I'd like us to build a small laser welding robot: a six-axis arm that stands on a pedestal, carries a fibre laser head, weaves as it welds, and feeds filler wire. We sell through dealers to job shops that weld boxes and frames in short batches, and I expect about 120 a year. The dealers install and mend it themselves. A fitter with hand tools has to be able to change any motor without separating the arm's links, and reach whatever wears out or runs down from outside.

The arm must carry 5 kg at the flange, welding gear included, and reach 962 mm from the waist axis to the wrist centre. It should turn 150° each way at the waist, move every joint at 200°/s or more, and repeat within 0.1 mm. Complete, it may weigh 65 kg, because it goes in on a small hoist. Our pedestal top is 250 x 400 mm, with four M12 bolts on a 160 mm square round the waist axis, which stands 125 mm back from the front edge. Use the standard ISO 9409-1-31.5-4-M5 flange, since some dealers will fit tools of their own. Supply is 200 V three-phase, 2.8 kW at most.

The laser is a 3 kW, 1080 nm source with a QBH plug. Its fibre mustn't bend tighter than 80 mm radius at rest, or 100 mm where it moves. The weave should go up to 4 mm wide at 200 Hz, and 1.2 mm wire has to run at 5 m a minute. Expect fume, dust and spatter, and keep them out of the joints and the optics. Parts and assembly should stay under €16,000 without laser source and cabinet, and I don't want more than €30,000 tied up in tooling.

# The design

## What the load does to the arm

The arm is worst off stretched out level. From shoulder (J2) to flange is 470 + 442 + 90 = 1,002 mm, so 5 kg alone asks 5 × 9.81 × 1.002 = 49 N m. With the arm's own weight I estimate 145 N m at J2. That figure sizes the shoulder drive.

The weave is the other hard case. Swinging a 5 kg tool ±2 mm at 200 Hz takes (2π × 200)² × 0.002 = 3,160 m/s², or 16 kN. The arm can't do that, so the beam must move and not the tool.

## Reach and main choices

The shoulder axis stands 50 mm ahead of the waist. The lower arm is 470 mm long. The wrist centre lies 440 mm ahead of the elbow and 45 mm above it, which is 442 mm in a straight line. 50 + 470 + 442 = 962 mm, and the joint ranges allow that pose.

| Choice | Taken | Alternative | Why it loses |
|---|---|---|---|
| Shoulder drive | Solid reducer on the right, hollow journal on the left for the cables | The waist's hollow size 32 reducer, cables through it | Rated 118 N m, under the 145 needed |
| Waist drive | Hollow reducer, motor beside it on a belt | Motor on the axis | It blocks the only central way for five cable bundles |
| Links | Sand castings | Milled from solid | The lower arm alone needs a block of over 40 kg |
| Links | Sand castings | Die castings | Dies for four large links would overrun the tooling limit |
| Weave | Two scanner mirrors | Moving the tool | 16 kN, as above |
| Wire drive | On the tool plate | On the floor, pushing | With 360° of bends and friction of 0.2, it must push 3.5 times the force wanted at the tip |

## Torque and cables through the same joint

Shoulder and elbow are forks. On the right a steel flange ties the reducer's output to the cheek. On the left a hollow trunnion runs in a thin sealed bearing. The bearing's outer ring slides in its cheek, so the reducer alone locates the link sideways.

The trunnions' bores of 104 and 81 mm pass servos that measure 103 and 79 mm over their corners. The motors therefore come out sideways while the links stay joined. Their brakes come out with them and the arm could drop, so arm and tool must be propped or slung before a motor or belt of J2 to J5 comes off. That is the first step of each of these jobs. The service instructions that say so are still to be written, and no arm is released without them.

At J2's peak of 400 N m, eight M8 on a 66 mm circle each carry 400 / 0.033 / 8 = 1.5 kN. At 0.15 friction that needs 10 kN of clamping, which a class 10.9 M8 gives easily.

| Axis | Drive | Rated / peak, N m | Speed | Load at rest |
|---|---|---|---|---|
| J1 waist | 750 W, 100:1 with belt | 118 / 304 | 237°/s | none |
| J2 shoulder | 750 W, 100:1 | 167 / 400 | 267°/s | about 145 N m |
| J3 elbow | 400 W, 80:1 | 71 / 160 | 370°/s | about 50 N m |
| J4 roll | 100 W, 80:1 with belt | 16 / 34 | 337°/s | 5 kg up to 0.3 m off axis |
| J5 pitch | 100 W, 50:1 with belt | 11 / 23 | 600°/s | 5 kg up to 0.2 m off axis |
| J6 flange | 100 W, 50:1 | 5.4 / 18 | 588°/s | 5 kg up to 0.11 m off axis |

I estimate the tool's centre of mass at 0.15 m from J5 and 0.05 m from J6. All reducers are strain wave units with crossed roller output bearings, chosen for repeatability. Every servo has a brake and an absolute encoder.

## Stops

A shoulder nose meets a 14 mm steel pin at 170.7°. The pin bends at 355 × 14³/6 / 29.5 = 5.5 kN and is then renewed. J2 and J3 meet polyurethane pads 1° past the controller's limits. J4 to J6 have only software limits.

## Pieces, and where the tooling money goes

| Pieces | Material | Process | What it asks of the shape |
|---|---|---|---|
| Base | Cast iron | Sand casting, milling | Walls of about 8 mm; its weight loads no joint |
| Shoulder, lower arm, elbow housing, forearm | A356 | Sand casting, milling | 6 to 7 mm walls, draft, stock on seats |
| Covers, lids, hood | PA12 | Powder printing, paint | 3 mm walls on most, no tools |
| Trunnions, flanges, roll hub | C45 | Turning, drilling | Round, with the holes drilled afterwards |
| Wrist body, head blocks, motor plates | 6061 | Milling | Pockets open to a cutter |
| Barrel, focus ring and slide, camera tube | 6061 | Turning | Round, with fine threads |
| Tool plate, front cover, sheet lids | Aluminium, steel | Laser cutting | Flat |
| Nozzle tip | Copper | Turning | Threaded, renewable |

Peak torque bends the lower arm's waist, a tube of about 112 x 113 mm with 6 mm walls, by 400 N m / 86,000 mm³ = 5 MPa. Strength doesn't set that wall.

## The beam's way

An f 50 lens collimates the light to an 8 mm beam. Two scanner mirrors and a fixed mirror send it through an f 150 lens, a protective window and the nozzle. Each scanner swings ±0.5°, which turns the beam ±1°. The focus lies 139 mm below the f 150 lens, so the weave is at least 2 × 139 × tan 1° = 4.85 mm.

The mirrors clip about 0.6 % of the beam, or 18 W at 3 kW. Water cools the mirror housing, the fibre plug and the collimator foot in turn. The fixed mirror passes visible light, so a camera sees the seam through the focus lens.

## Wire, fibre and cables

The feed motor turns at 120 rpm through 18 and 24 teeth. The wire runs 10.4 mm from each roll's axis: π × 20.8 × 90 = 5.9 m a minute.

The motor cables run inside the arm, through the waist bore, both trunnions, the roll bore and the pitch journal. They are gripped on both sides of J2 and J3, with each joint's slack between the grips. Fibre, leads and tubes run outside in a conduit and a hose. An anchor on the tool plate takes their pull, and they slide through a guide on the forearm.

## Bought parts

Servos, reducers, belts, bearings, scanners, lenses, camera, QBH socket and feed motor are all bought.

## Assembly and service

1. Fit the waist reducer, motor, belt and stop in the base, then the shoulder.
2. Bring each link between its cheeks with its reducer. Fit the output flange from the right and the trunnion and bearing from the left, then screw the flange to its cheek.
3. Put the J2 and J3 motors in through the trunnions.
4. Add the roll drive, forearm and wrist, pull in the harness, and close the covers on foam gaskets.
5. Build head and feeder on the bench, screw them to the tool plate, and screw that to the adapter on the flange.

The window sits in a drawer held by one screw. The encoders' back-up cell is under a two-screw cover on the base's rear plate, and is changed with the cabinet on.

## Check against the brief

| Target | Verdict |
|---|---|
| 5 kg payload | To be tested: J2 holds an estimated 145 of 167 N m; the tool takes about 4.3 kg |
| 962 mm reach | Met: 962 mm |
| Waist 150° each way | Met for the arm: 170°; the twist of its inner cables and the outside hoses to be tested |
| 200°/s | Met: the slowest joint is rated at 237°/s |
| 0.1 mm repeatability | To be tested |
| 65 kg | To be tested: an estimated 57 kg |
| Pedestal 250 x 400, M12 on 160 | Met: 200 x 361 mm with its socket, 259 mm of it behind the waist axis |
| ISO flange | Met; its 5 mm dowel is fitted and stands out, so a dealer's tool needs the matching hole |
| 200 V, 2.8 kW | To be tested: the motors add up to 2.2 kW at the shaft, and their losses and about 0.19 kW for brakes, scanners, feeder and camera come on top, so the controller must cap the total |
| 3 kW laser, QBH | Plug fits; cooling to be tested. Stray light blinds and burns, so the arm may weld only in a closed, light-tight cell whose door switches cut the laser and stop the arm; no release without one, and who supplies it is a question for the buyer |
| Fibre radii | To be tested, and only within the wrist limits below |
| 4 mm weave at 200 Hz | Width met: at least 4.85 mm; frequency to be tested |
| Wire at 5 m a minute | Met: 5.9 |
| Fume and dust kept out | To be tested; saddle lid, wrist cap, base floor and rear plate have no gaskets in the model yet, and need them first |
| Motors changed with links joined | To be tested on the first arm; J6 needs the tool and its adapter off |
| Wear parts reached from outside | Met for window, nozzle tip, wire tip, feed rolls, cell and, under the right forearm cover, the J5 belt; missed for the J1 and J4 belts, which encircle the cables. A spare of each must be laid round the cables at assembly, enough for one change; room for it has to be found before release, and the model still has neither the spare belts nor that room |
| 120 a year | Not shown: ten a month suits processes without dies or permanent moulds, but suppliers' capacity and assembly hours are still to be worked out |
| €16,000, and €30,000 of tooling | Not costed; sand patterns, printed covers and bought drives serve both, but quotes must settle them before release |

Trade-offs, and what they leave open:
- **Wrist range.** With the tool on, the controller keeps J5 under 55° up and J4 within ±90°. J6 gets at most 90° either way, and less in some J5 positions, or the fibre bends too tightly.
- **Fast moves.** They may reach the peak torques of J2, J3 and J5, so acceleration limits must come from tests.
- **Nozzle clearance.** At full swing of both scanners the beam clears the tip by less than half a millimetre. To widen that gap, the wobble board must cap the combined swing at what a 4 mm weave takes.
- **Tool dowels.** Two round dowels only 35 mm apart locate the tool plate, so some pairs will need fitting by hand. To end that, the plate's second hole must become a slot, like the mirror housing's; it isn't one yet.

design.py (build123d, millimetres) builds the pieces and their assembly, and ends with product, the parts list, where each made piece names the folder of its shop programs. Part 1 of 5:

FILE: design.py
"""Six-axis fibre laser welding robot: 5 kg arm of 962 mm reach, with wobble head and wire feeder."""

import math
from bisect import bisect
from collections import defaultdict
from functools import cache
from itertools import accumulate
from types import SimpleNamespace as Sizes

from build123d import *


# ---------------------------------------------------------------- axes and pose
SHOULDER_AHEAD, SHOULDER_HEIGHT = 50, 380  # J2 from the foot's centre
ARM_LENGTH = 470  # J2 to J3
ROLL_OFFSET, FOREARM_LENGTH, FLANGE_AHEAD = 45, 440, 90  # J3 to J4, J3 to J5, J5 to the flange
ARM_LEAN, FOREARM_DIP, TOOL_ROLL = 5, 39, 5

# ---------------------------------------------------------------- metric screws
PITCH = {2: 0.4, 3: 0.5, 4: 0.7, 5: 0.8, 6: 1, 8: 1.25}
CLEAR = {2: 2.4, 3: 3.4, 4: 4.5, 5: 5.5, 6: 6.6, 8: 9, 12: 13.5}
HEAD = {2: 3.8, 3: 5.5, 4: 7, 5: 8.5, 6: 10, 8: 13, 12: 18}
KEY = {2: 1.5, 3: 2.5, 4: 3, 5: 4, 6: 5, 8: 6, 12: 10}
COUNTERBORE = {3: 6.2, 4: 8, 5: 9.5, 6: 11}
SUNK_HEAD = 2.24  # ISO 10642, in diameters

# ---------------------------------------------------------------- bought drive units
# end: thread and depth of the tapped centre hole in the shaft
SERVO_750 = Sizes(watts=750, frame=80, corner=103, pilot=70, pcd=90, m=5, flange=8, shaft=19, reach=35, key=6, stator=62, brake=96, length=122, brake_d=70, encoder_d=60, socket=109, end=(6, 16), grams=2800)
SERVO_400 = Sizes(watts=400, frame=60, corner=79, pilot=50, pcd=70, m=4, flange=7, shaft=14, reach=30, key=5, stator=50, brake=78, length=102, brake_d=52, encoder_d=46, socket=90, end=(5, 15), grams=1500)
SERVO_100 = Sizes(watts=100, frame=40, corner=52, pilot=30, pcd=46, m=3, flange=5, shaft=8, reach=20, key=3, stator=52, brake=74, length=92, brake_d=38, encoder_d=36, socket=42, end=(3, 9), grams=620)
PLUG = Sizes(wide=18, long=22, high=11, nose=(14, 18), deep=4, grip=0.04)  # a row of four power contacts, a 3 mm rib, and two rows of signal contacts
# Strain wave units: flange (od, ft, screws), body below the seat (pilot, rear, depth), output (outz, outd, screws);
# web: the wave generator's end wall, screwed to the servo's shaft; way: the plugged hole that reaches that screw; boss: a pilot on the output
WAIST_GEAR = Sizes(od=147, ft=11, pcd=132, n=12, m=5, body=115, top=115, pilot=14, rear=112, depth=32.5, back=6, split=2, outz=25, outd=97, opcd=72, on=8, om=6, bore=36, shaft=44, end=54, stub=9, ipcd=45, im=4)
SHOULDER_GEAR = Sizes(od=138, ft=12, pcd=126, n=12, m=5, body=113, top=113, pilot=12, rear=106, depth=33, back=7, split=2, outz=24, outd=90, opcd=66, on=8, om=8, bore=0, mouth=74, web=4, way=12)
ELBOW_GEAR = Sizes(od=107, ft=10, pcd=97, n=12, m=4, body=86, top=86, pilot=10, rear=82, depth=28, back=7, split=2, outz=20, outd=68, opcd=50, on=8, om=6, bore=0, mouth=56, web=4, way=12)
ROLL_GEAR = Sizes(od=84, ft=7, pcd=74, n=8, m=4, body=64, top=64, pilot=12, rear=63, depth=28.5, back=6, split=2, outz=20, outd=54, opcd=40, on=8, om=4, bore=19, shaft=24, end=32, stub=7, ipcd=25.5, im=3)
PITCH_GEAR = Sizes(od=79, ft=6, pcd=71, n=8, m=3, body=62, top=62, pilot=1, rear=60, depth=2, back=2, split=9, outz=17, outd=46, opcd=32, on=8, om=3, bore=0, mouth=9, stub=13, boss=(20, 4))
TWIST_GEAR = Sizes(od=56, ft=6, pcd=50, n=8, m=3, body=40, top=44, pilot=4, rear=39, depth=22, back=3, split=2, outz=14, outd=40, opcd=31.5, on=8, om=3, bore=0, mouth=30, web=3, way=8)
PILOT_DEPTH, GEAR_PLUG_LONG = 2, 6  # an output sits this deep in its link
# HTD belts: teeth of the reducer's pulley, the motor's pulley and the belt
WAIST_BELT = Sizes(pitch=5, wide=15, face=17, rim=1.5, big=40, small=32, teeth=90, apart=134.85, land=0.57, back=1.17, deep=2.16, groove=3.1)
ROLL_BELT = Sizes(pitch=3, wide=9, face=10, rim=1, big=40, small=25, teeth=58, apart=37.56, land=0.38, back=0.85, deep=1.28, groove=1.9)
PITCH_BELT = Sizes(pitch=3, wide=9, face=10, rim=1, big=30, small=30, teeth=100, apart=105, land=0.38, back=0.85, deep=1.28, groove=1.9)
# Sealed thin section bearings: the inner ring is pressed on and held by a snap ring; the outer ring slides in its G7 seat, so the reducer alone locates the link
SHOULDER_BEARING = Sizes(d=110, od=126, seat=126.02, wide=8, clip=2, groove=108, land=3, grams=150)
ELBOW_BEARING = Sizes(d=90, od=106, seat=106.02, wide=8, clip=2, groove=88, land=3, grams=125)
WRIST_BEARING = Sizes(d=40, od=52, seat=52.01, wide=7, clip=1.75, groove=37.5, land=4, grams=33)

# ---------------------------------------------------------------- joints
# half: the inner link's half width; web, well: where the output flange seats in the outer link's right cheek;
# sleeve: the trunnion's seat, bored in line with the reducer's; way: the trunnion's bore, through which the servo comes out;
# zero: the holes on the left in which a gauge pin sets the joint's zero; limits: degrees back and forward of that zero
J2 = Sizes(gear=SHOULDER_GEAR, servo=SERVO_750, bearing=SHOULDER_BEARING, half=78, web=95, well=125, rim=8, floor=10, pocket=84, spigot=100, pcd=112, m=6, sleeve=108, sleeve_pcd=116.5, way=104, zero=(-30, -62), limits=(-80, 98))
J3 = Sizes(gear=ELBOW_GEAR, servo=SERVO_400, bearing=ELBOW_BEARING, half=62, web=74, well=100, rim=7, floor=8, pocket=64, spigot=78, pcd=89, m=5, sleeve=86, sleeve_pcd=96.5, way=81, zero=(-52, -27), limits=(-95, 80))
J5 = Sizes(bearing=WRIST_BEARING, half=30, web=39, sleeve=42, way=32, zero=(-33, 0), limits=(-120, 120))
ADAPTER_T, ADAPTER_SPIGOT, ORING_CORD = 8, 6, 2
TRUNNION_FLANGE, TRUNNION_SPIGOT, TRUNNION_SCREWS, TRUNNION_COUNTERBORE = 6, 6, 6, 5.8
TRUNNION_PRESS = 0.04  # the spigot is tight in its link, so the journal runs true with the reducer
SLIP = 0.03  # a pilot is this much under its bore
FLOAT = 0.4  # an output flange's play in its cheek: the bearing in the other cheek centres the joint before the flange is screwed down
ZERO_PIN, ZERO_NOTCH = Sizes(d=6.02, deep=6, boss=16), Sizes(wide=4, deep=1.5)
BUFFER, OVERRUN = Sizes(long=16, wide=11, t=6), 1  # the stops of J2 and J3 meet their buffers this many degrees past the controller's limits
GASKET = Sizes(t=1.5, fitted=1, collar=2.8)  # collars under the covers' screws set the squeeze
STOCK, DRAFT, WALL, COVER_WALL = 2.5, 1.2, 6, 3

# ---------------------------------------------------------------- base
BASE_HEIGHT, BASE_TOP_R, BASE_FOOT_R, BASE_WALL = 223.5, 88, 83, 8
FOOT_HALF, FOOT_T, FOOT_BOLTS, FOOT_SEAT, FOOT_DOWEL = 100, 18, 160, 14, 10
BOX_HALF, BOX_BACK, DECK, DECK_FRONT = 66, 225, 130, 90  # motor and connector box
WAIST_SEAT, WAIST_BELT_Z = 202, 152.5
LUG = Sizes(out=100, low=180, step=200, high=213, wide=26, eye=(91.5, 208))
PANEL = Sizes(wide=112, high=104, z=70, t=4.76, window=(88, 80), screws=(100, 92), earth=(36, 0))
SOCKET = Sizes(z=22, wide=93, high=43, cut=(60, 35), screws=(83, 32), out=29, inside=14)  # bulkhead housing size 10 B of EN 175301-801
EARTH_LUG = Sizes(washer=0.5, t=0.8, long=14, shoulder=(24, -10), turn=80)
CELL_BOARD = Sizes(wide=80, high=28, z=-32, screws=(72, 20), stand=6, holder=(-26, -4.5), plug=(20, 9), lead=(21.25, -11))
CELL_COVER = Sizes(wide=88, high=48, z=-26, out=28, wall=2, ear=4, screws=[(-49, 0), (49, 0)])
MOTOR_PLATE = Sizes(wide=114, long=86, t=8, screws=(98, 56))
HOOD = Sizes(top=176, back=196, screws=[(-40, 205), (40, 205)], gap=3.3, tape=3.6, tape_wide=6)  # the tape is 5 thick when free
# The shoulder's nose meets the buffer on the stop pin at 170.7 degrees, 29.5 above the pin's socket. The pin bends at 5.5 kN, well within what the nose bears,
# takes the stretched arm's 120 J within 14 degrees, and is then renewed
STOP = Sizes(wide=66, boss=26, t=9.5, low=180, socket=195, high=214, face=90, m=8, screws=(48, 18), r=112, pin=14, top=236, buffer=18, buffer_long=24)
WAIST_ZERO = (82, 135)  # radius and angle of the zero notch
FLOOR = Sizes(r=84, z=4.5, t=1.9, screws=[(-62.5, 122), (62.5, 122), (-62.5, 206), (62.5, 206), (-56, -56), (56, -56)])
RATING_PLATE = Sizes(wide=65, low=116, high=160)

# ---------------------------------------------------------------- shoulder: rows of height, front, back, half width, fullness
SHOULDER_ROWS = [(217, -87, 87, 87, 2), (226, -88, 88, 90, 2), (245, -92, 86, 105, 2.2), (277, -104, 74, 125, 3), (311, -117, 54, 136, 4.6), (345, -124, 36, 141, 6.2), (380, -126, 26, 142, 7)]
SHOULDER_CORNER, SHOULDER_SLOT, SHOULDER_SEAM = 33, 80, 116
SHOULDER_UNDER, SHOULDER_FLOOR, SADDLE = 224.5, 239, 285
NOSE, BREATHER = Sizes(half=9, out=121, root=8), Sizes(y=-15, z=289, face=131, d=5)
SADDLE_LID = Sizes(d=104, t=1.9, hole=86, pcd=95)
SHOULDER_SCREWS = [(-116, 380), (-101, 318), (-50, 447.5), (16, 380), (22, 317)]
WAIST_TUBE = Sizes(d=34, bore=30, seat=38, shank=9, long=105)
HARNESS, HARNESS_R = [(7, 108), (6.5, 36), (6, 252), (6, 324), (6, 180)], 9  # the cables of J2 to J6 in that tube: diameter, angle
# The harness is gripped on both sides of J2 and J3: by a clamp on the outer link, and by a rubber ring in the trunnion, which also keeps it off the steel
CLAMP = Sizes(wide=62, long=10, t=6, pitch=8, lanes=(2, 3, 4, 1, 0), screws=52, m=4, shoulder=(63.5, 20), arm=(78, 14, 340))  # lanes: the bundle in each groove, front to back; shoulder: radius, degrees behind the bottom
HARNESS_RING = Sizes(t=8, tight=0.4, grip=1.6, slit=0.5, shoulder=(43.5, {2: 16.5, 3: 5.5, 4: -5.5, 1: -16.5}), elbow=(33, {2: -24, 3: -3, 4: 18}))  # radius, and each bundle's angle forward of the top
SQUEEZE = 0.3  # grooves and holes are this much under the soft bundles
CLIP = Sizes(d=6, wide=10, t=1.2, screw=11, end=16, at=(377, 20))  # holds the J6 bundle ahead of its spiral

# ---------------------------------------------------------------- lower arm: rows along it from J2
ARM_ROWS = [(0, -62, 62, 56, 5), (60, -60, 61, 56, 5), (130, -53, 60, 57, 5), (197, -42, 60, 65, 5), (240, -32, 60, 83, 5.5), (285, -24.5, 61, 99, 7), (340, -38, 64, 102, 8), (410, -62, 69, 102, 8), (ARM_LENGTH, -72, 72, 102, 8)]
ARM_CORNER, ARM_SLOT, ARM_SEAM, ARM_CROTCH = 20, 64, 89, 286
DISC_R, DISC_INNER, BARREL_BORE = 76, 35, 110
ARM_LUG = Sizes(inner=60, outer=77, r=87, half=12, rear=212)  # J2's stop lugs: on top of the right disc, and at that angle behind the left one
ARM_PAD = Sizes(left=54, right=68, low=-47, high=-37, face=68, screws=[(57.5, -42), (64.5, -42)])
ARM_SCREW_R, ARM_SCREW_ANGLES, ARM_LOW_SCREWS = 60, (-100, -33, 33, 100), [(-15, 312), (48, 312)]
ARM_BOSS, ARM_FEED_RIB = Sizes(wide=9, deep=13), 11  # the low screws' bosses and the clamp's pad are slim enough to freeze with the walls

# ---------------------------------------------------------------- elbow housing: rows along the forearm from J3, bottom, top
ELBOW_ROWS = [(-71, 22, 74, 45, 4), (-68, 12, 82, 53, 4), (-60, 0, 91, 58, 4.5), (-40, -26, 99, 60, 4.5), (0, -50, 111, 60, 4.5), (55, -34, 116, 60, 4.5), (80, -17, 109, 57, 4), (104, -7, 97, 52, 3.5), (112, -6, 96, 51, 3.5)]
ELBOW_R, ELBOW_FRONT, ROLL_SEAT = 62, 104, 92
LID_TILT, LID_OUT, LID_SCREWS = 30, 73, [(-20, 89), (20, 89), (-36, -28), (36, -28)]
ROLL_MOTOR_ANGLE, ROLL_MOTOR_FACE, BRACKET_T, BRACKET_R, BRACKET_ANGLES = 140, 37, 5, 27, (30, 75)
EYE_SEAT = (18, 72, 110)  # thread for a lifting eye: across, ahead, height
DOG = Sizes(inner=79, outer=97, t=14, start=-16.5, end=31.5, screws=(13, 25))  # J3's stop, by its angles forward of the housing's top
ROLL_HUB = Sizes(d=94, t=6, pcd=82, m=5, dowel=4.98, boss=26, way=62)
ROLL_ZERO = 54  # radius of the zero notch
ROLL_TUBE = Sizes(d=17, bore=14, seat=20, shank=6, long=77, lanes=[(3.1, -1), (-3.1, 1)])

# ---------------------------------------------------------------- forearm: rows along it from J3, about the J4 axis
FOREARM_ROWS = [(99, -52, 52, 52, 3.5), (150, -51, 51, 52, 4), (215, -49, 49, 53, 4.5), (260, -48, 48, 59, 5), (305, -48, 48, 64, 6), (380, -49, 49, 64, 6.5), (FOREARM_LENGTH, -50, 50, 64, 7)]
FOREARM_BACK, FOREARM_CORNER, FOREARM_SEAM, FOREARM_COVER_FROM = 105.5, 10, 48, 272
FOREARM_SLOT, FOREARM_CROTCH, FOREARM_ACCESS = 31, 370, 50  # a long key reaches the J4 output's screws through the crotch
FORK = Sizes(stock=STOCK, corner=2.5, run_out=10)  # the slot is cast narrow, and milled to width
FOREARM_SCREWS = [(286, -32), (286, 32), (388, -40), (388, 40), (484, 0)]
AIR_PORTS = [(8 * (k % 2), 176 + 9 * k) for k in range(6)]  # spare, and plugged: this tool needs no air; the lines behind them are left out
CHEEK = Sizes(r=40, half=33, end=296)  # pocket for the J5 belt
PITCH_PLATE = Sizes(long=60, high=60, t=5, screws=(26, 52))
HOSE_PAD, HOSE_SCREWS = 50, [(-10, 326), (14, 326)]
HOSE_CLAMP = Sizes(left=-22, right=68, back=262, front=356, t=8, at=287, cap=16, leg=12, high=35, roof=8, way=(10, 56), bolts=(4, 62), conduit=24, hose=45, z=15, play=1.5)
# The bridge is turned about its left screw, in line with the hoses' slant. The conduit's stop ring stands this far ahead of the insert, and meets it with the wrist fully up
BRIDGE_TURN, STOP_RING = 5, Sizes(ahead=24, long=7)

# ---------------------------------------------------------------- wrist
WRIST = Sizes(high=31, back=31, neck=40, nose=68, pocket=42, corner=6.5, cap=54, cap_screws=[(26, 0), (-26, 0)], grommet=37.5, lead=(4, 5.5))
TWIST_SEAT = 66
TWIST_SCREWS = [quarter + side for quarter in (0, 90, 180, 270) for side in (-14, 14)]
FLANGE = Sizes(d=40, rim=44, t=10, recess=20, pcd=31.5, m=5, dowel=4.98, counterbore=5.8)  # ISO 9409-1-31.5-4-M5

# ---------------------------------------------------------------- tool: x to the right, y up, z out of the flange
PLATE_T = 7.94
PLATE_OUTLINE = [(-104, -50, 4), (55, -50, 3), (55, 36, 40), (117, 36, 6), (117, 172, 6), (12, 172, 5), (12, 50, 45), (-104, 50, 4)]
# The tool comes off its adapter in one piece, by four screws from behind; dowels bring it back to the same tool point
TOOL_ADAPTER = Sizes(t=7, pilot=4, outline=[(-41, -32, 6), (10, -53, 5), (45, 58, 6), (-41, 31, 6)], screws=[(36, 49), (4, -44), (-34, 25), (-34, -26)], dowels=[(0, 0), (-35, 0)])
TOOL_DOWEL = Sizes(d=5, long=12, proud=6, tight=4.98, slip=5.02)
# Conduit and hose are clamped behind the feeder, so that the plate, not the fibre, draws them through the guide on the forearm
# at: the conduit's middle; turn, dip: its way there; pitch: to the hose; rib: enters a corrugation of the conduit
ANCHOR = Sizes(at=(98, 102, -47), turn=-8, dip=46, pitch=26, long=18, wall=4, half=14.5, rib=(1.6, 0.8), m=4, sunk=4, foot=20, t=6, screws=[(81, 48), (104, 122)])
CONDUIT_D, HOSE_D, FIBRE_D = 22, 15, 9
WRIST_LOOP = (45, 40)  # the corners of their loop, from anchor and guide
NOZZLE_X, NOZZLE_Z, FIBRE_X, FIBRE_Z, BEAM_Y = -89, 46, -46, 28, -1
HOUSING = Sizes(left=-107, step=-68, right=-27, low=-22, mid=20, high=49, front=66)
HOUSING_SCREWS, HOUSING_DOWELS = [(-97, 38), (-74, 38), (-89.5, -4), (-58, -15)], [(-87, 38), (-47, -16)]
DOWEL_SLOT = Sizes(wide=5.04, play=1, deep=TOOL_DOWEL.proud + 1.5)  # the lower dowel places the housing; the upper one only clocks it, in a slot that points at the lower
COVER_SCREWS = [(-62, 13), (-35, 13), (-62, -15), (-35, -15)]
SIDE_BOX = Sizes(right=11, screws=[(13.5, 56), (-15.5, 13)], lead=(-21, 22.5), plug=(-4, 40))
LOW_BOX = Sizes(low=-59, back=26, front=64, screws=[(-62, 35), (-31, 54)], lead=-40)
LEAD_HOLE = 6.6  # takes a grommet for a 3 mm lead
# At 45 degrees a mirror offers 12.4 x 13 to the 8 mm beam, and 0.6 % passes the two
SCANNER = Sizes(d=18, long=34, nose=10, mirror=(17.6, 13), swing=0.5, flat=8.3, collar=19.5, seat=19)
BEAM_DUMP = Sizes(thread=14, long=7, head=16, t=3, trap=10)  # closes the cross bore behind the second mirror
CARRIER = Sizes(d=30, base=8, long=32, glass=(26, 20, 2), flat=11, head=4.8, trim=[(BEAM_Y - 8, 59.5), (BEAM_Y + 8, 59.5)])
SCREEN = Sizes(lip=2.5, low=-20, front=90, y=17, window=(30, 40), glass=(34, 46, 3), board=(34, 61), board_y=14.5, board_z=82, relief=(43.5, 2.5), screws=[(-11, -12), (11, -12)], side_screws=[(22, 60), (40, 60)],
               leads=[(14, 71), (11, 68), (8, 71), (5, 68)])
BLOCK, BLOCK_SCREWS = 36, 29  # collimator foot, focus block and nozzle flange
BLOCK_DOWELS, DOWEL = [(14.5, 6), (-7, -14.8)], Sizes(d=3, long=30, tight=2.98, slip=3.02)  # centre lens and nozzle on the beam
HEAD_SEAL = Sizes(cord=1.5, deep=1.2, foot=20, cover=24, focus=27)  # O-rings round the beam's way, by their seats
FOOT_TOP, BARREL_D, BARREL_TOP, SOCKET_TOP = 54, 34, 112, 157
# The fibre socket stands on a slide that a dog screw keys and locks, so the fibre never turns. A turn of the ring lifts it 1 mm and moves the focus 7.4 mm.
FOCUS_RING = Sizes(thread=26, t=3, travel=1)
FOCUS_SLIDE = Sizes(low=97.5, threaded=106.5, top=121, key=102, dog=2.5, deep=1.1)
# Water runs through mirror housing, fibre plug and collimator foot in turn, in 6 x 4 tube: 1.75 l a minute at 3 bar
WATER = Sizes(tube=6, bore=3, thread=6, cross=3.3, plug=4, foot=(25.7, 36.7), foot_x=-33.7, foot_z=34.5, housing=(-97, -82), housing_y=14.5, housing_z=18, past=2.5, point=1.5)
WATER_ELBOW = Sizes(d=10.4, high=8.5, long_high=20, out=15, socket=4)
FOCUS_LOW, DRAWER = -44, Sizes(wide=22, t=6, back=11, front=3, screw=(8, -27), ramp=(3, 15))  # ramp: the lead-in that eases the window's seal down, its length and angle
# The fibre ends 16 inside its plug, 51.3 from the f 50 collimator; the f 150 lens then focuses the 8 mm beam 139 below itself, where the wire crosses the axis.
LENS = Sizes(d=20, t=4.5, index=1.45, collimator=50, focus=150, thread=22, ring=6, nose=2.5, clear=17, seat=26, focus_seat=11)  # plano-convex, t thick in the middle
# The window lies on a lip in its drawer, under a seal whose rim snaps into a groove. The seal is 2.7 high when free, and drawn as the focus block squeezes it
WINDOW = Sizes(d=18, t=2, clear=15, seal=2.3, rim=(18.7, 0.7), groove=(19, 0.8))
# With both scanners at full swing the beam's edge lies 4.4 off the axis where it enters the tip, and 3.8 at its mouth.
NOZZLE = Sizes(flange=8, d=24, waist=20, waist_y=-88, cone_y=-117, end_y=-129, end_d=17, thread=14, tip_y=-153, tip_d=10, entry=10.5, mouth=8.5)
CAMERA = Sizes(tube=26, neck_y=93, low=99, high=134, wide=38, deep=36, plugs=(-6, 10), ring=(30, 3))
OBJECTIVE = Sizes(thread=14, seat=19, filter=(12.7, 3), long=12)  # f 40, 41 below the sensor: sees 17 mm of the seam through the focus lens
GUIDE = Sizes(x=-55, y=-151, slope=26, rod=8, eye=11, clamp_low=-112, clamp_high=-99)
LAMP_X, LAMP_SCREWS = -126, (38, 54)
LAMP_NECK = [(-126, -15), (-131, 4), (-143, 26), (-166, 45), (-192, 50), (-217, 42), (-236, 17), (-243, -16), (-238, -54), (-226, -80), (-219, -91)]
FEED = Sizes(y=110, z=30, left=30, right=86, low=79, high=155, front=58, motor=(62, 139), motor_d=45, motor_end=128)
FEED_SCREWS, FEED_SIDE_SCREWS = [(40, 88), (76, 88), (40, 146), (76, 146)], [(83, 15), (136, 15)]
FEEDER = Sizes(plate=96, boss=108, out=118, half=51, block=13, front=71, wire=105, pivot=(6.5, 64), stud=45, stud_x=113, block_z=(39, 58))
PINION_TEETH, ROLL_TEETH, ROLL_SPREAD, ROLL_D = 18, 24, 19.5, 21  # module 1: 5.9 m of wire a minute
WIRE_D, VEE_DEEP = 1.2, 1.3  # in the 60 degree groove the wire stands 0.5 proud and lifts its presser 0.4
ROLL_Z = FEED.z + math.sqrt(((PINION_TEETH + ROLL_TEETH) / 2) ** 2 - ROLL_SPREAD**2)
WIRE_Z, PRESSER_Z = ROLL_Z + ROLL_D / 2 - VEE_DEEP + WIRE_D, ROLL_Z + ROLL_D / 2 + 6.6
FIBRE_BEND, FIBRE_ARC, RELIEF_D, PLUG_LONG = 100, 30, 15, 81  # radius, angle and diameter of the fibre's strain relief; the plug up to there
# The fibre's arch stands still on the tool, at R80; where it moves, behind the anchor, it keeps R100. Along it from the plug: the ties on relief and fibre, and the conduit's mouth
FIBRE_ARCH, WIDE_TIES_AT, TIES_AT, CONDUIT_FROM = [(70, 334, 36), (115, 278, 52), (139, 195, 104)], (30, 50), (140, 167, 203), 233
# What is tied to it: diameter, and place toward the inside of the arch and toward the back
TIED = Sizes(feed=(4, 5.1, -4), board=(3, 6, -0.5), power=(3, 5.5, 2.4), video=(3, 8.5, 1.4), back=(6, 3.5, 6.6), gas=(4, -1.5, 6.3), water=(6, -6.1, 4.4))
LOOP_TIE = Sizes(at=(-124, 73, 14), lean=30, gas=(4, -4, 0), water=(6, 0, 3), on=(6, 0, -3))  # gathers the three tubes left of the head
SPRING = Sizes(outer=8, wire=1, fitted=12, free=17)  # 36 N with the wire in, 105 N on each presser, 60 N of feed

CUT, LOW = Mode.SUBTRACT, (Align.CENTER, Align.CENTER, Align.MIN)
X, Y, Z = Vector(1, 0, 0), Vector(0, 1, 0), Vector(0, 0, 1)


# ================================================================ drawing aids
def facing(origin, normal, x=None):
    """The plane at origin that looks along normal. Unless x is given, its own x is X, or Y on a side face."""
    return Plane(origin, x_dir=x or (Y if abs(Vector(normal).X) > 0.9 else X), z_dir=normal)


def side(x, y=0, z=0):
    """The outward plane of the right or left face at x; its x is Y. Its y is Z on the right and -Z on the left."""
    return facing((x, y, z), X if x > 0 else -X)


def across(y, z=0):
    """The middle plane, with its origin on a joint's axis."""
    return facing((0, y, z), X)


def on_side(x, spots):
    return [(y, z if x > 0 else -z) for y, z in spots]


def polar(r, angle):
    return r * math.cos(math.radians(angle)), r * math.sin(math.radians(angle))


def about(angle, r, ahead=0):
    """(y, z) from a cross axis: r out at that angle forward of upright, then ahead along the tangent."""
    up, out = polar(1, angle)
    return -r * out - ahead * up, r * up - ahead * out


def circle_of(pcd, n, start=0):
    return [polar(pcd / 2, start + k * 360 / n) for k in range(n)]


def corners(wide, high, x=0, y=0):
    return [(x + i * wide / 2, y + j * high / 2) for i in (-1, 1) for j in (-1, 1)]


def flipped(spots):
    return [(x, -y) for x, y in spots]


def outline(points, plane=Plane.XY):
    """A polygon; a third number rounds that corner."""
    with BuildSketch() as sketch:
        Polygon(*[p[:2] for p in points], align=None)
        for p in points:
            if len(p) > 2:
                fillet(sketch.vertices().sort_by_distance((*p[:2], 0))[0], p[2])
    face = sketch.sketch.faces()[0]
    return plane * (face if face.normal_at().Z > 0 else -face)


def oblong(x0, x1, y0, y1, r=0, plane=Plane.XY):
    return outline([(x, y, r)[: 3 if r else 2] for x, y in ((x0, y0), (x1, y0), (x1, y1), (x0, y1))], plane)


def prism(face, length):
    return Solid.extrude(face, face.normal_at() * length)


def block(x0, x1, y0, y1, z0, z1, r=0):
    return prism(oblong(*sorted((x0, x1)), *sorted((y0, y1)), r, Plane.XY.offset(z0)), z1 - z0)


def rod(d, z0, z1, plane=Plane.XY):
    return Solid.make_cylinder(d / 2, abs(z1 - z0), plane.offset(min(z0, z1)))


def turned(points, plane=Plane.XY):
    """A body of revolution about the plane's normal, through (diameter, z); a third number chamfers that corner."""
    with BuildPart() as body:
        with BuildSketch(Plane.XZ) as half:
            Polygon(*[(p[0] / 2, p[1]) for p in points], align=None)
            for p in points:
                if len(p) > 2:
                    chamfer(half.vertices().sort_by_distance((p[0] / 2, p[1], 0))[0], p[2])
        revolve(axis=Axis.Z)
    return plane * body.part.solid()


def drafted(face, half, angle=DRAFT):
    """The face drawn out to both sides of a parting, leaning in by the draft."""
    one = Solid.extrude_taper(face, face.normal_at() * half, angle)
    return one.fuse(one.mirror(Plane(face))).solid()


def holes(plane, spots, d, depth):
    """Holes from the plane down into the part that is being built."""
    add([rod(d, -depth, 0, plane.shift_origin(plane.from_local_coords(spot))) for spot in spots], mode=CUT)


def counterbored(plane, spots, m, depth, sunk):
    holes(plane, spots, CLEAR[m], depth)
    holes(plane, spots, COUNTERBORE[m], sunk)


def countersunk(plane, spots, m, depth):
    cone = [(0, 0), (SUNK_HEAD * m, 0), (CLEAR[m], (CLEAR[m] - SUNK_HEAD * m) / 2), (CLEAR[m], -depth), (0, -depth)]
    add([turned(cone, plane.shift_origin(plane.from_local_coords(spot))) for spot in spots], mode=CUT)


def seat(plane, d, depth, lead=0.5):
    """A bore with its lead-in chamfer."""
    add(turned([(0, 0), (d + 2 * lead, 0), (d, -lead), (d, -depth), (0, -depth)], plane), mode=CUT)


def notch(plane, r, angle, wide=ZERO_NOTCH.wide, deep=ZERO_NOTCH.deep):
    """A milled notch from r out through the rim. Two that meet across a joint mark its zero."""
    add(plane * Rot(0, 0, angle) * block(r, r + 15, -wide / 2, wide / 2, -deep, 0, 1.7), mode=CUT)


def section(x, y0, y1, z0, z1, n, slope):
    """The outline across X at x; n is 2 for an ellipse and 8 for a rounded square. Both halves lean in from z = 0 by slope."""
    y, half, edges = (y0 + y1) / 2, (y1 - y0) / 2, []
    for high in (z1, z0):
        lean = min(slope * abs(high), 0.6 * half)
        turns = [k * math.pi / 400 for k in range(401)]
        rise = [abs(math.sin(t)) ** (2 / n) if 0 < k < 400 else 0 for k, t in enumerate(turns)]
        fine = [Vector(x, y + (half - lean * r) * math.copysign(abs(math.cos(t)) ** (2 / n), math.cos(t)), high * r) for t, r in zip(turns, rise)]
        run = [0, *accumulate((b - a).length for a, b in zip(fine, fine[1:]))]
        spots = [(bisect(run, s := run[-1] * k / 18) - 1, s) for k in range(1, 18)]
        points = [fine[0], *(fine[i] + (fine[i + 1] - fine[i]) * ((s - run[i]) / (run[i + 1] - run[i])) for i, s in spots), fine[-1]]
        ways = [Vector(0, -lean, way * high).normalized() * (run[-1] / 18) for way in (1, -1)]
        edges.append(Edge.make_spline(points, ways, parameters=list(range(19)), scale=False))
    return Wire(edges)


def even(rows):
    """Rows at even steps, on curves that pass through the given ones and never overshoot them."""
    steps = [math.hypot(b[0] - a[0], max(abs(v - u) for u, v in zip(a[1:4], b[1:4]))) for a, b in zip(rows, rows[1:])]
    rates = [[(v - u) / h for u, v in zip(a, b)] for a, b, h in zip(rows, rows[1:], steps)]
    slopes = [rates[0], *([2 * p * q / (p + q) if p * q > 0 else 0 for p, q in zip(a, b)] for a, b in zip(rates, rates[1:])), rates[-1]]
    out, count = [], min(max(round(sum(steps) / 13), 22), 44)
    for i in range(count):
        s, k = i * sum(steps) / (count - 1), 0
        while k < len(steps) - 1 and s > steps[k]:
            s, k = s - steps[k], k + 1
        t, h = s / steps[k], steps[k]
        out.append([(1 + 2 * t) * (1 - t) ** 2 * a + t * (1 - t) ** 2 * h * p + t * t * (3 - 2 * t) * b + t * t * (t - 1) * h * q for a, b, p, q in zip(rows[k], rows[k + 1], slopes[k], slopes[k + 1])])
    return out


def flowing(rows, at, wall=0, start=None, end=None, parted_across=False):
    """A smooth link through rows of (along, low, high, half width, fullness), or with wall the room inside it.
    start, end: closes that end as a barrel about the joint's axis, with that corner radius. The parting is the z = 0 plane of at."""
    def slope(k, i):
        a, b = rows[max(k - 1, 0)], rows[min(k + 1, len(rows) - 1)]
        return 0 if (k == 0 and start) or (k == len(rows) - 1 and end) else min(abs((b[i] - a[i]) / (b[0] - a[0])), 1.2)

    def barrel(row, corner, way):
        along, low, high, half, n = row
        rim = [polar((high - low) / 2, t) for t in (12, 24, 36, 48, 58, 68, 76, 83)]
        return [(along + way * up, (low + high) / 2 - out, (low + high) / 2 + out, half - max(corner - wall, 2) * (1 - 2 * out / (high - low)), n) for out, up in rim][::way]

    laid = [(r[0], *(r[i] + way * wall * math.hypot(1, slope(k, i)) for i, way in ((1, 1), (2, -1), (3, -1))), r[4]) for k, r in enumerate(rows)]
    laid = even((barrel(laid[0], start, -1) if start else []) + laid + (barrel(laid[-1], end, 1) if end else []))
    lean = math.tan(math.radians(1.5))
    return Solid.make_loft([at * (section(x, low, high, -half, half, n, lean) if parted_across else section(x, -half, half, low, high, n, lean)) for x, low, high, half, n in laid])


def collars(plane, spots, m):
    """They reach through a cover's gasket to the casting."""
    return [rod(CLEAR[m] + GASKET.collar, 0, GASKET.fitted, plane.shift_origin(plane.from_local_coords(spot))) for spot in spots]


def side_cover(skin, room, seam, screws, m, keep):
    """A right-hand cover: what the skin leaves beyond the seam and its gasket, hollowed, with sunk screw seats."""
    bosses = [rod(COUNTERBORE[m] + 4, seam - 3, seam + 40, across(y, z)) for y, z in screws]
    with BuildPart() as cover:
        add(skin.intersect(Pos(GASKET.fitted, 0, 0) * keep))
        add(room.intersect(Pos(-2, 0, 0) * keep).solid().cut(*bosses), mode=CUT)
        add(collars(side(seam), screws, m))
        counterbored(side(seam + 40), screws, m, 41, 36)
    return cover.part


def gasket(cover, seam):
    """Cut to the foot of the cover that stands on that plane, and drawn at its free thickness."""
    foot = seam.offset(GASKET.fitted)
    face = max((f for f in cover.faces().filter_by(GeomType.PLANE) if abs(foot.to_local_coords(f.center()).Z) < 0.01), key=lambda f: f.area)
    with BuildPart() as seal:
        extrude(foot.to_local_coords(face), amount=GASKET.t, dir=Z)
    return seal.part


# ================================================================ base
def base_r(z):
    return BASE_FOOT_R + (BASE_TOP_R - BASE_FOOT_R) * z / BASE_HEIGHT


@cache
def base_outside():
    with BuildPart() as base:
        add(drafted(oblong(-FOOT_HALF - 2, FOOT_HALF + 2, -4.5, FOOT_T, 0, Plane.YZ), FOOT_HALF))
        fillet([e for e in base.edges() if abs(e.center().X) > FOOT_HALF - 0.1 and abs(e.center().Y) > FOOT_HALF - 2], 12)
        add(drafted(outline([(30, -4.5), (BOX_BACK + 4, -4.5), (BOX_BACK + 4, DECK + 4), (DECK_FRONT + 4, DECK + 4), (DECK_FRONT - 2, DECK - 1), (30, DECK - 1)], Plane.YZ), BOX_HALF))
        add(turned([(0, 1), (2 * base_r(1), 1), (2 * base_r(BASE_HEIGHT + 6), BASE_HEIGHT + 6), (0, BASE_HEIGHT + 6)]).intersect(drafted(oblong(-120, 120, -20, BASE_HEIGHT + 4, 0, Plane.YZ), 110)))
        gusset = outline([(-96, 12), (96, 12), (91, 42), (84, 72), (-84, 72), (-91, 42)], Plane.XZ)
        add(drafted(gusset, 7, 2).intersect(drafted(oblong(-7.5, 7.5, 0, 90, 0, Plane.YZ), FOOT_HALF)))
        add(drafted(oblong(-LUG.wide / 2 - 2, LUG.wide / 2 + 2, LUG.low - 2, LUG.step + 2, 4, Plane.YZ), LUG.out))  # lifting lugs
        add(drafted(oblong(-LUG.wide / 2, LUG.wide / 2, LUG.step - 8, LUG.high + 2, 4, Plane.YZ), LUG.out - 4))
        add(drafted(oblong(72, STOP.face + 3, STOP.low - 2, STOP.high + 2, 2, Plane.YZ), STOP.wide / 2 + 2))  # pad for the J1 stop
    return base.part


@cache
def base_cores():
    g, inner = WAIST_GEAR, 2 * BASE_WALL
    with BuildPart() as core:
        add(turned([(0, -36), (2 * base_r(0) - inner, -30), (2 * base_r(170) - inner, 170), (g.body - 2 * STOCK, WAIST_SEAT - 16), (g.body - 2 * STOCK, WAIST_SEAT + STOCK),
                    (g.od + 2 - 2 * STOCK, WAIST_SEAT + STOCK), (g.od + 2 - 2 * STOCK, BASE_HEIGHT + 30), (0, BASE_HEIGHT + 36)]))
        add(drafted(oblong(40, BOX_BACK - 8, -30, DECK - 9, 8, Plane.YZ), BOX_HALF - 7))
        window = SERVO_750.frame / 2 + 2
        add(drafted(oblong(WAIST_BELT.apart - window, WAIST_BELT.apart + window + 3, DECK - 20, DECK + 46, 0, Plane.YZ), window))  # the motor hangs through here
        add(drafted(oblong(50, WAIST_BELT.apart - 20, DECK - 20, WAIST_BELT_Z + 16, 4, Plane.YZ), window - 4))  # belt window
        add(drafted(oblong(BOX_BACK - 20, BOX_BACK + 30, PANEL.z - PANEL.window[1] / 2, PANEL.z + PANEL.window[1] / 2, 0, Plane.YZ), PANEL.window[0] / 2))
    return core.part.solids()


def floor_outline(gap):
    """The recess in the foot, or with a gap the sheet that closes it."""
    with BuildSketch() as floor:
        Circle(FLOOR.r - gap)
        add(oblong(-BOX_HALF - 1 + gap, BOX_HALF + 1 - gap, 0, BOX_BACK + (20 if gap == 0 else 0), 2))
    return floor.sketch.face()


def make_base():
    g = WAIST_GEAR
    with BuildPart() as base:
        add(base_outside())
        add(base_cores(), mode=CUT)
        add([block(-150, 150, -150, 300, -10, 0), block(-150, 150, -150, 150, BASE_HEIGHT, 240)], mode=CUT)
        add([block(-80, 80, DECK_FRONT - 1, 240, DECK, DECK + 10), block(-80, 80, BOX_BACK, 240, -10, 150)], mode=CUT)
        add(prism(floor_outline(0), FLOOR.z), mode=CUT)
        holes(facing((0, 0, FLOOR.z), -Z), flipped(FLOOR.screws), 3, 9)
        seat(Plane.XY.offset(BASE_HEIGHT), g.od + 2, BASE_HEIGHT - WAIST_SEAT)
        seat(Plane.XY.offset(WAIST_SEAT), g.body, 24)
        holes(Plane.XY.offset(WAIST_SEAT), circle_of(g.pcd, g.n, 15), g.m, 13)
        holes(Plane.XY.offset(FOOT_T + 1), corners(FOOT_BOLTS, FOOT_BOLTS), CLEAR[12], 20)
        add([prism(oblong(y - 25, y + 25, FOOT_SEAT, 40, 8, Plane.YZ.offset(x - 20)), 40) for x, y in corners(FOOT_BOLTS + 14, FOOT_BOLTS + 14)], mode=CUT)  # seats for the floor bolts
        holes(facing((0, 0, 0), -Z), [(-88, 50), (88, 50)], FOOT_DOWEL, 10)  # dowels
        holes(Plane.XY.offset(DECK), corners(*MOTOR_PLATE.screws, 0, WAIST_BELT.apart), 5, 12)
        holes(Plane.XY.offset(DECK), HOOD.screws, 4, 12)
        holes(facing((0, BOX_BACK, PANEL.z), Y), corners(*PANEL.screws), 4, 12)
        add(block(-40, 40, STOP.face, 95, STOP.low - 4, 230), mode=CUT)
        holes(facing((0, STOP.face, (STOP.low + STOP.high) / 2), Y), corners(*STOP.screws), STOP.m, 14.5)
        holes(facing((0, -LUG.wide, LUG.eye[1]), -Y), [(k * LUG.eye[0], 0) for k in (-1, 1)], CLEAR[4], 2 * LUG.wide)
        notch(Plane.XY.offset(BASE_HEIGHT), *WAIST_ZERO)
    return base.part


def make_base_floor():
    with BuildPart() as floor:
        extrude(floor_outline(0.5), amount=FLOOR.t)
        holes(Plane.XY.offset(FLOOR.t), FLOOR.screws, CLEAR[3], FLOOR.t)
    return floor.part


def make_waist_motor_plate():
    p, s = MOTOR_PLATE, SERVO_750
    with BuildPart() as plate:
        add(block(-p.wide / 2, p.wide / 2, -p.long / 2, p.long / 2, 0, p.t, 5))
        seat(facing((0, 0, 0), -Z), s.pilot, p.t)
        holes(Plane.XY.offset(p.t), circle_of(s.pcd, 4, 45), s.m, p.t)
        with BuildSketch():
            with Locations(*corners(*p.screws)):
                SlotOverall(10, CLEAR[5], rotation=90)  # tensions the belt
        extrude(amount=p.t, mode=CUT)
    return plate.part


def hood_shell(low, wall=COVER_WALL):
    with BuildPart() as shell:
        add(block(-BOX_HALF, BOX_HALF, 40, HOOD.back, low, HOOD.top, 10))
        fillet(shell.faces().sort_by(Axis.Z)[-1].edges(), 5)
        add(block(wall - BOX_HALF, BOX_HALF - wall, 30, HOOD.back - wall, low, HOOD.top - wall, 7), mode=CUT)
    return shell.part


def tower(grown):
    return turned([(0, 100), (2 * (base_r(100) + grown), 100), (2 * (base_r(200) + grown), 200), (0, 200)])


def make_belt_hood():
    with BuildPart() as hood:
        add(hood_shell(DECK))
        add([block(x - 7, x + 7, HOOD.back - 1, y + 7, DECK, DECK + 4, 1) for x, y in HOOD.screws])
        holes(Plane.XY.offset(DECK + 4), HOOD.screws, CLEAR[4], 4)
        add([tower(HOOD.gap), block(-70, 70, 0, DECK_FRONT + 1, DECK, DECK + 1)], mode=CUT)
    return hood.part


def make_hood_seal():
    """Foam tape on the tower and the cast part of the deck, under the hood's rim, which squeezes it by a third; drawn nearly as fitted."""
    low = DECK + 1 - HOOD.gap
    with BuildPart() as seal:
        add([tower(HOOD.tape), block(-70, 70, 0, DECK_FRONT - 2, low, low + HOOD.tape)])
        add(hood_shell(low, HOOD.tape_wide), mode=Mode.INTERSECT)
        add(tower(0), mode=CUT)
    return seal.part


def make_connector_plate():
    with BuildPart() as plate:
        add(block(-PANEL.wide / 2, PANEL.wide / 2, -PANEL.high / 2, PANEL.high / 2, 0, PANEL.t, 5))
        add(block(-SOCKET.cut[0] / 2, SOCKET.cut[0] / 2, SOCKET.z - SOCKET.cut[1] / 2, SOCKET.z + SOCKET.cut[1] / 2, 0, PANEL.t, 2), mode=CUT)
        top = Plane.XY.offset(PANEL.t)
        holes(top, corners(*PANEL.screws), CLEAR[4], PANEL.t)
        holes(top, corners(*SOCKET.screws, 0, SOCKET.z) + [PANEL.earth], 4, PANEL.t)
        holes(top, corners(*CELL_BOARD.screws, 0, CELL_BOARD.z) + [(x, CELL_COVER.z + y) for x, y in CELL_COVER.screws], 3, PANEL.t)
        holes(top, [CELL_BOARD.lead], LEAD_HOLE, PANEL.t)
    return plate.part


def make_cell_board():
    with BuildPart() as board:
        Box(CELL_BOARD.wide, CELL_BOARD.high, 1.6, align=LOW)
        holes(Plane.XY.offset(1.6), corners(*CELL_BOARD.screws), 3.2, 1.6)
        holes(Plane((*CELL_BOARD.holder, 1.6)), [(2.75, 6), (49.23, -6)], 2.64, 1.6)  # pegs of a Keystone 2460 holder for an AA cell
    return board.part


def make_cell_cover():
    c = CELL_COVER
    with BuildPart() as cover:
        add(block(-c.wide / 2, c.wide / 2, -c.high / 2, c.high / 2, 0, c.out, 4))
        fillet(cover.faces().sort_by(Axis.Z)[-1].edges(), 2)
        add(block(c.screws[0][0] - 5, c.screws[1][0] + 5, -5, 5, 0, c.ear, 4))
        add(block(c.wall - c.wide / 2, c.wide / 2 - c.wall, c.wall - c.high / 2, c.high / 2 - c.wall, 0, c.out - c.wall, 2), mode=CUT)
        holes(Plane.XY.offset(c.ear), c.screws, CLEAR[3], c.ear)
    return cover.part


def make_stop_block():
    """Its foot lies on y = 0, and the pin stands up along z from a socket low on it."""
    s, high, socket, pin = STOP, STOP.high - STOP.low, STOP.socket - STOP.low, STOP.r - STOP.face
    half = [(s.wide / 2, 0), (s.wide / 2, s.t, 1), (s.boss / 2, s.t, 4.9), (s.boss / 2, pin + s.boss / 2, 10)]
    with BuildPart() as stop:
        extrude(outline(half + [(-x, *rest) for x, *rest in half[::-1]]), amount=high)
        add(block(-s.wide, s.wide, s.t, s.wide, socket, high), mode=CUT)
        holes(Plane.XY.offset(socket), [(0, pin)], s.pin, socket)
        holes(facing((0, s.t, high / 2), Y), corners(*s.screws), CLEAR[s.m], s.t)
    return stop.part


def make_stop_pin():
    d, long = STOP.pin + 0.05, STOP.top - STOP.low
    with BuildPart() as pin:
        add(turned([(0, 0), (d, 0, 0.5), (d, long, 1), (0, long)]))
    return pin.part

# ================================================================ shoulder
@cache
def shoulder_skin(wall=0):
    return flowing(SHOULDER_ROWS, Plane((0, 0, 0), x_dir=Z, z_dir=-X), wall, end=SHOULDER_CORNER, parted_across=True)


def saddle_gap(grown=0):
    """The room between the cheeks, in which the lower arm swings."""
    g = grown
    profile = outline([(-150, 250 - g), (-96, 256 - g, 30), (-60, SADDLE - 1 - g, 30), (58, SADDLE - 1 - g, 30), (100, 256 - g), (100, 480), (-150, 480)], Plane.YZ)
    with BuildPart() as gap:
        add(drafted(profile, SHOULDER_SLOT + g, 0.8))
        fillet([e for e in gap.edges() if abs(e.center().X) > SHOULDER_SLOT + g - 0.1 and e.center().Z < SADDLE + 5], 12 + g)
    return gap.part.solid()


# Where each buffer of J2 lies: its side, the angle of the lug that meets it, and how far ahead of that angle the lug's face is
SHOULDER_STOPS = [(1, J2.limits[0] - OVERRUN, -ARM_LUG.half), (-1, J2.limits[1] + OVERRUN + ARM_LUG.rear, 0)]


CLAMP_SCREWS = [(k * CLAMP.screws / 2, 0) for k in (-1, 1)]
CLAMP_LANES = {bundle: (k - 2) * CLAMP.pitch for k, bundle in enumerate(CLAMP.lanes)}
SHOULDER_CLAMP = facing(Vector(-SHOULDER_SEAM, -SHOULDER_AHEAD, SHOULDER_HEIGHT) + (0, *polar(CLAMP.shoulder[0], CLAMP.shoulder[1] - 90)), -X, (0, *polar(1, CLAMP.shoulder[1])))
ARM_CLAMP = side(-CLAMP.arm[0], *CLAMP.arm[1:])


def stop_ribs():
    """Behind each disc of the lower arm a rib reaches in from the cheek: its part in the slot, and its root."""
    ribs = []
    for (k, angle, ahead), backs in zip(SHOULDER_STOPS, (([(87, 30), (66, 30)], [(83, 73), (60, 27)]), ([(89, 12), (79, 21), (66, 21)], [(89, 12), (56, 44)]))):
        spots = [[about(angle, r, ahead - k * (BUFFER.t + depth)) for r, depth in [(66, 0), (90, 0), *back]] for back in backs]
        head, root = (outline([(y - SHOULDER_AHEAD, z + SHOULDER_HEIGHT) for y, z in ring_], Plane.YZ.offset(SHOULDER_SLOT)) for ring_ in spots)
        pair = prism(head, ARM_LUG.inner + 2 - SHOULDER_SLOT), Solid.extrude_taper(root, X * 26, DRAFT)
        ribs.append([part if k > 0 else part.mirror(Plane.YZ) for part in pair])
    return ribs


@cache
def shoulder_outside():
    low, n = SHOULDER_UNDER - 3, NOSE
    flank = [(n.half + 11, -60), (n.half + 11, -84), (n.half, -86.5, n.root), (n.half, -150)]
    nose = Solid.extrude(outline(flank + [(-x, *rest) for x, *rest in flank[::-1]], Plane.XY.offset(low - 1)), (0, -8, 36))  # its roots lean with the skin
    with BuildPart() as shoulder:
        add(shoulder_skin().intersect(drafted(oblong(-200, 200, SHOULDER_UNDER - 4, 500, 0, Plane.YZ), SHOULDER_SEAM + STOCK)))
        add(drafted(outline([(-80, low), (-n.out, low), (1 - n.out, 241, 5), (-100, 255, 5), (-80, 255)], Plane.YZ), n.half + 12).intersect(nose))  # nose that meets the J1 stop
        add(prism(oblong(SHOULDER_SLOT - 5, 100, 375, 386, 3, Plane.XZ.offset(120)), 7))  # zero mark
        add(Solid.extrude_taper(oblong(-24, -8, -247, -238, 3, side(-80)), -X * 24, DRAFT))  # boss low on the left
        add([part for rib in stop_ribs() for part in rib])
    return shoulder.part


@cache
def shoulder_cores():
    axis, rim = across(-SHOULDER_AHEAD, SHOULDER_HEIGHT), SHOULDER_SEAM + STOCK - 0.3
    solid = [saddle_gap(WALL + 1), rod(150, -rim, rim, axis), block(-150, 150, -150, 150, 200, SHOULDER_FLOOR + STOCK), block(-rim, rim, -150, 150, 350, 500)]
    solid += [rod(18, -rim, rim, across(y, z)) for y, z in SHOULDER_SCREWS if z < 350]
    wide, narrow = J2.well - 2 * STOCK, J2.spigot - 2 * STOCK
    ribs = [rib.cut(rod(2 * DISC_R + 4, -rim, rim, axis)) for rib, _ in stop_ribs()]
    with BuildPart() as core:
        add(shoulder_skin(WALL + 1).cut(*solid))
        add(saddle_gap().cut(block(62, 90, -94, -76, 240, 297, 3), rod(SADDLE_LID.d + 4, 270, SADDLE + 1), *ribs))  # less the block beside the right cheek, the lid's pad and the stop ribs
        add(turned([(0, -150), (wide - 4, -150), (wide, -rim), (wide, 0), (narrow, 0), (narrow, J2.web + STOCK), (wide, J2.web + STOCK), (wide, rim), (wide - 4, 150), (0, 150)], axis).cut(block(-70, 70, -200, 200, 200, 500)))
        add(rod(SADDLE_LID.hole - 2 * STOCK, SHOULDER_FLOOR + STOCK + 1, SADDLE + 10))
    return core.part.solids().sort_by(SortBy.VOLUME)[-1:]


def make_shoulder():
    g, y, z = WAIST_GEAR, -SHOULDER_AHEAD, SHOULDER_HEIGHT
    with BuildPart() as shoulder:
        add(shoulder_outside())
        add(shoulder_cores(), mode=CUT)
        add([block(-150, 150, -150, 150, 200, SHOULDER_UNDER), *(block(x * SHOULDER_SEAM, x * 150, -150, 150, 230, 500) for x in (-1, 1))], mode=CUT)
        under = facing((0, 0, SHOULDER_UNDER), -Z)
        seat(under, g.outd, WAIST_SEAT + g.outz - SHOULDER_UNDER)
        notch(under, WAIST_ZERO[0], -WAIST_ZERO[1])
        add([rod(SADDLE_LID.d + 0.4, SADDLE - SADDLE_LID.t, SADDLE + 3), rod(SADDLE_LID.hole, SHOULDER_FLOOR, SADDLE), rod(WAIST_TUBE.seat, 220, SHOULDER_FLOOR)], mode=CUT)
        holes(Plane.XY.offset(SHOULDER_FLOOR), circle_of(g.opcd, g.on), CLEAR[g.om], 14)
        holes(Plane.XY.offset(SHOULDER_FLOOR), [EARTH_LUG.shoulder], 4, 9.5)
        holes(Plane.XY.offset(SADDLE - SADDLE_LID.t), circle_of(SADDLE_LID.pcd, 4, 45), 3, 9)
        seat(side(-SHOULDER_SEAM, y, z), J2.bearing.seat, SHOULDER_SEAM - SHOULDER_SLOT + 1)
        seat(side(SHOULDER_SEAM, y, z), J2.well, SHOULDER_SEAM - J2.web)
        seat(side(J2.web, y, z), J2.spigot, J2.web - SHOULDER_SLOT + 1)
        holes(side(J2.web, y, z), circle_of(J2.pcd, 8), J2.m, J2.web - SHOULDER_SLOT + 1)
        holes(side(-SHOULDER_SEAM, y, z), flipped([J2.zero]), ZERO_PIN.d, SHOULDER_SEAM - SHOULDER_SLOT)
        holes(SHOULDER_CLAMP, CLAMP_SCREWS, CLAMP.m, 11)
        for x in (-SHOULDER_SEAM, SHOULDER_SEAM):
            holes(side(x), on_side(x, SHOULDER_SCREWS), 3, 9)
    return shoulder.part


@cache
def shoulder_cover():
    return side_cover(shoulder_skin(), shoulder_skin(COVER_WALL), SHOULDER_SEAM, SHOULDER_SCREWS, 3, block(SHOULDER_SEAM, 150, -150, 150, 230, 500))


def make_right_shoulder_cover():
    b = BREATHER
    with BuildPart() as cover:
        add(shoulder_cover())
        add(rod(b.d + 4, b.face - 7, b.face, across(b.y, b.z)))
        add(rod(b.d + 4, b.face, b.face + 5, across(b.y, b.z)), mode=CUT)
        holes(side(b.face), [(b.y, b.z)], b.d, 8)
    return cover.part


def make_left_shoulder_cover():
    with BuildPart() as cover:
        add(shoulder_cover().mirror(Plane.YZ))
    return cover.part


def make_shoulder_gasket():
    return gasket(shoulder_cover(), side(SHOULDER_SEAM))


def make_saddle_lid():
    with BuildPart() as lid:
        Cylinder(SADDLE_LID.d / 2, SADDLE_LID.t, align=LOW)
        holes(Plane.XY.offset(SADDLE_LID.t), circle_of(SADDLE_LID.pcd, 4, 45), CLEAR[3], SADDLE_LID.t)
    return lid.part


def cable_tube(t):
    """Lines a reducer's spinning bore; its collar lies on z = 0 and its knurled shank is pressed in below."""
    with BuildPart() as tube:
        add(turned([(t.bore, 2, 0.8), (t.seat + 4, 2, 0.4), (t.seat + 4, 0), (t.seat + 0.08, 0), (t.seat + 0.08, -t.shank, 0.5), (t.d, -t.shank), (t.d, -t.long, 0.3), (t.bore, -t.long, 0.5)]))
    return tube.part


def make_waist_cable_tube():
    return cable_tube(WAIST_TUBE)


def make_roll_cable_tube():
    return cable_tube(ROLL_TUBE)


# ================================================================ lower arm: J2 at the origin, J3 above it
ARM_SCREWS = [(-polar(ARM_SCREW_R, a)[1], ARM_LENGTH + polar(ARM_SCREW_R, a)[0]) for a in ARM_SCREW_ANGLES] + ARM_LOW_SCREWS


@cache
def arm_skin(wall=0):
    return flowing(ARM_ROWS, Plane((0, 0, 0), x_dir=Z, z_dir=Y), wall, start=8, end=ARM_CORNER)


def arm_gap(grown=0):
    return drafted(oblong(-ARM_SLOT - grown, ARM_SLOT + grown, ARM_CROTCH - grown, 620, 18 + grown, Plane.XZ), 90, -DRAFT)


ELBOW_STOP = DOG.end + J3.limits[1] + OVERRUN  # the dog meets a buffer this far either side of the arm's top


@cache
def arm_outside():
    raw, lug, pad = J2.half + 4, ARM_LUG, ARM_PAD
    with BuildPart() as disc:
        add(rod(2 * DISC_R, DISC_INNER, raw + 2, Plane.YZ))
        fillet(disc.edges().filter_by(GeomType.CIRCLE).sort_by(Axis.X)[0], 17)
    right = disc.part.intersect(drafted(oblong(-raw, raw, -100, 100, 0, Plane.XZ), 90))
    front = [about(ELBOW_STOP, 60, BUFFER.t), about(ELBOW_STOP, DOG.outer, BUFFER.t), (-86, -60), (-50, -70)]
    elbow_lugs = prism(outline(front + [(-y, z) for y, z in front[::-1]], Plane((60, 0, ARM_LENGTH), Y, X)), 20)
    rear_lug = prism(outline([about(lug.rear, 70), about(lug.rear, lug.r), (10, 1 - DISC_R)], Plane.YZ.offset(-raw)), 30)
    with BuildPart() as arm:
        add(arm_skin().intersect(drafted(oblong(-ARM_SEAM - 4, ARM_SEAM + 4, -100, 600, 0, Plane.XZ), 90)))
        add(elbow_lugs.intersect(drafted(oblong(61, 79, 300, 600, 0, Plane.XZ), 90)))  # the J3 stops, on the right cheek
        add(arm_gap(), mode=CUT)
        add([right.solid(), right.solid().mirror(Plane.YZ)])
        add(drafted(oblong(lug.inner, lug.outer, DISC_R - 5, lug.r, 3, Plane.XZ), lug.half, 2))  # stops J2 going back
        add(rear_lug.intersect(drafted(oblong(-lug.outer - 0.5, 1 - lug.inner, -100, 0, 0, Plane.XZ), 60)))  # stops J2 going forward
        add(Solid.extrude_taper(oblong(68, lug.outer, 14, 18, 1, Plane.XZ.offset(70)), -Y * 7, DRAFT))  # zero mark
        add(Solid.extrude_taper(oblong(pad.left, pad.right, pad.low, pad.high, 2, Plane.XZ.offset(pad.face - 12)), -Y * 12, DRAFT))
    return arm.part


def arm_bosses(rim):
    """Round each low cover screw, and on into the nearer wall."""
    with BuildPart() as bosses:
        with BuildSketch(side(rim)):
            for y, z in ARM_LOW_SCREWS:
                SlotArc(Edge.make_line((y, z), (y + math.copysign(2 * ARM_BOSS.wide, y), z)), ARM_BOSS.wide)
        extrude(amount=rim - ARM_SEAM + ARM_BOSS.deep, dir=-X)
    return [*bosses.solids(), *bosses.part.mirror(Plane.YZ).solids()]


def arm_feed_ribs():
    """In the right cheek's inner corners: through them its ring feeds the J3 stops as the casting freezes."""
    low, front, back = ARM_ROWS[-2][:3]
    return [block(ARM_SLOT, ARM_SLOT + ARM_FEED_RIB, y - k * ARM_FEED_RIB, k * 90, low, ARM_LENGTH) for y, k in ((front, -1), (back, 1))]


@cache
def arm_cores():
    g, rim, elbow, pad = J2.gear, ARM_SEAM + 2.3, across(0, ARM_LENGTH), CLAMP.wide / 2 + 1
    solid = [arm_gap(WALL), block(-rim, rim, -90, 90, ARM_LENGTH - 25, 600), rod(120, -rim, rim, elbow), block(-90, 90, -90, 90, -90, 30)]
    solid += arm_bosses(rim) + arm_feed_ribs() + [rod(2 * DISC_R - 4, 40, 90, Plane.YZ)]
    solid += [rod(ZERO_PIN.boss, -rim, 0, across(J3.zero[0], ARM_LENGTH + J3.zero[1])), ARM_CLAMP.offset(STOCK) * block(-pad, pad, -ARM_BOSS.wide / 2, ARM_BOSS.wide / 2, -14, 0, 3)]
    left, wide, narrow, web, s = J3.bearing.od - 2 * STOCK, J3.well - 2 * STOCK, J3.spigot - 2 * STOCK, J3.web + STOCK, J2.half - g.outz + STOCK
    with BuildPart() as core:
        add(arm_skin(WALL).cut(*solid))
        add(turned([(0, -116), (J2.sleeve - 2 * STOCK, -110), (J2.sleeve - 2 * STOCK, -64), (BARREL_BORE, -58), (BARREL_BORE, 34), (g.body - 2 * STOCK, 38), (g.body - 2 * STOCK, s),
                    (g.od + 2 - 2 * STOCK, s), (g.od + 2 - 2 * STOCK, 110), (0, 116)], Plane.YZ))
        add(prism(oblong(-62, -30, 30, 67, 8, Plane.XZ.offset(-20)), 40))  # the harness turns up into the column here
        add(turned([(0, -122), (left, -116), (left, 0), (narrow, 0), (narrow, web), (wide, web), (wide, 116), (0, 122)], elbow))
    return core.part.solids()


def make_lower_arm():
    with BuildPart() as arm:
        add(arm_outside())
        add(arm_cores(), mode=CUT)
        add([block(x * ARM_SEAM, x * 130, -100, 100, 150, 600) for x in (-1, 1)] + [block(x * J2.half, x * 130, -100, 100, -100, 100) for x in (-1, 1)], mode=CUT)
        inner_link_seats(J2)
        seat(side(-ARM_SEAM, 0, ARM_LENGTH), J3.bearing.seat, ARM_SEAM - ARM_SLOT + 1)
        seat(side(ARM_SEAM, 0, ARM_LENGTH), J3.well, ARM_SEAM - J3.web)
        seat(side(J3.web, 0, ARM_LENGTH), J3.spigot, J3.web - ARM_SLOT + 1)
        holes(side(J3.web, 0, ARM_LENGTH), circle_of(J3.pcd, 8), J3.m, J3.web - ARM_SLOT + 1)
        holes(side(-ARM_SEAM, 0, ARM_LENGTH), flipped([J3.zero]), ZERO_PIN.d, ARM_SEAM - ARM_SLOT)
        holes(facing((0, -ARM_PAD.face, 0), -Y), ARM_PAD.screws, 3, 8)
        add(ARM_CLAMP * block(-CLAMP.wide / 2 - 2, CLAMP.wide / 2 + 2, -8, 8, 0, STOCK), mode=CUT)
        holes(ARM_CLAMP, CLAMP_SCREWS, CLAMP.m, 10)
        for x in (-ARM_SEAM, ARM_SEAM):
            holes(side(x), on_side(x, ARM_SCREWS), 4, 11)
    return arm.part


def inner_link_seats(j):
    """The reducer's seat on the right of a link's hub, and the trunnion's on the left."""
    g = j.gear
    seat(side(j.half), g.od + 2, g.outz)
    seat(side(j.half - g.outz), g.body, g.pilot + 8)
    holes(side(j.half - g.outz), circle_of(g.pcd, g.n, 15), g.m, 2 * g.m + 1.5)
    seat(side(-j.half), j.sleeve, 19)
    holes(side(-j.half), circle_of(j.sleeve_pcd, TRUNNION_SCREWS), 3, 10)
    holes(side(-j.half), flipped([j.zero]), ZERO_PIN.d, ZERO_PIN.deep)


@cache
def make_right_arm_cover():
    return side_cover(arm_skin(), arm_skin(COVER_WALL), ARM_SEAM, ARM_SCREWS, 4, block(ARM_SEAM, 130, -100, 100, 150, 600))


def make_left_arm_cover():
    with BuildPart() as cover:
        add(make_right_arm_cover().mirror(Plane.YZ))
    return cover.part


def make_arm_gasket():
    return gasket(make_right_arm_cover(), side(ARM_SEAM))
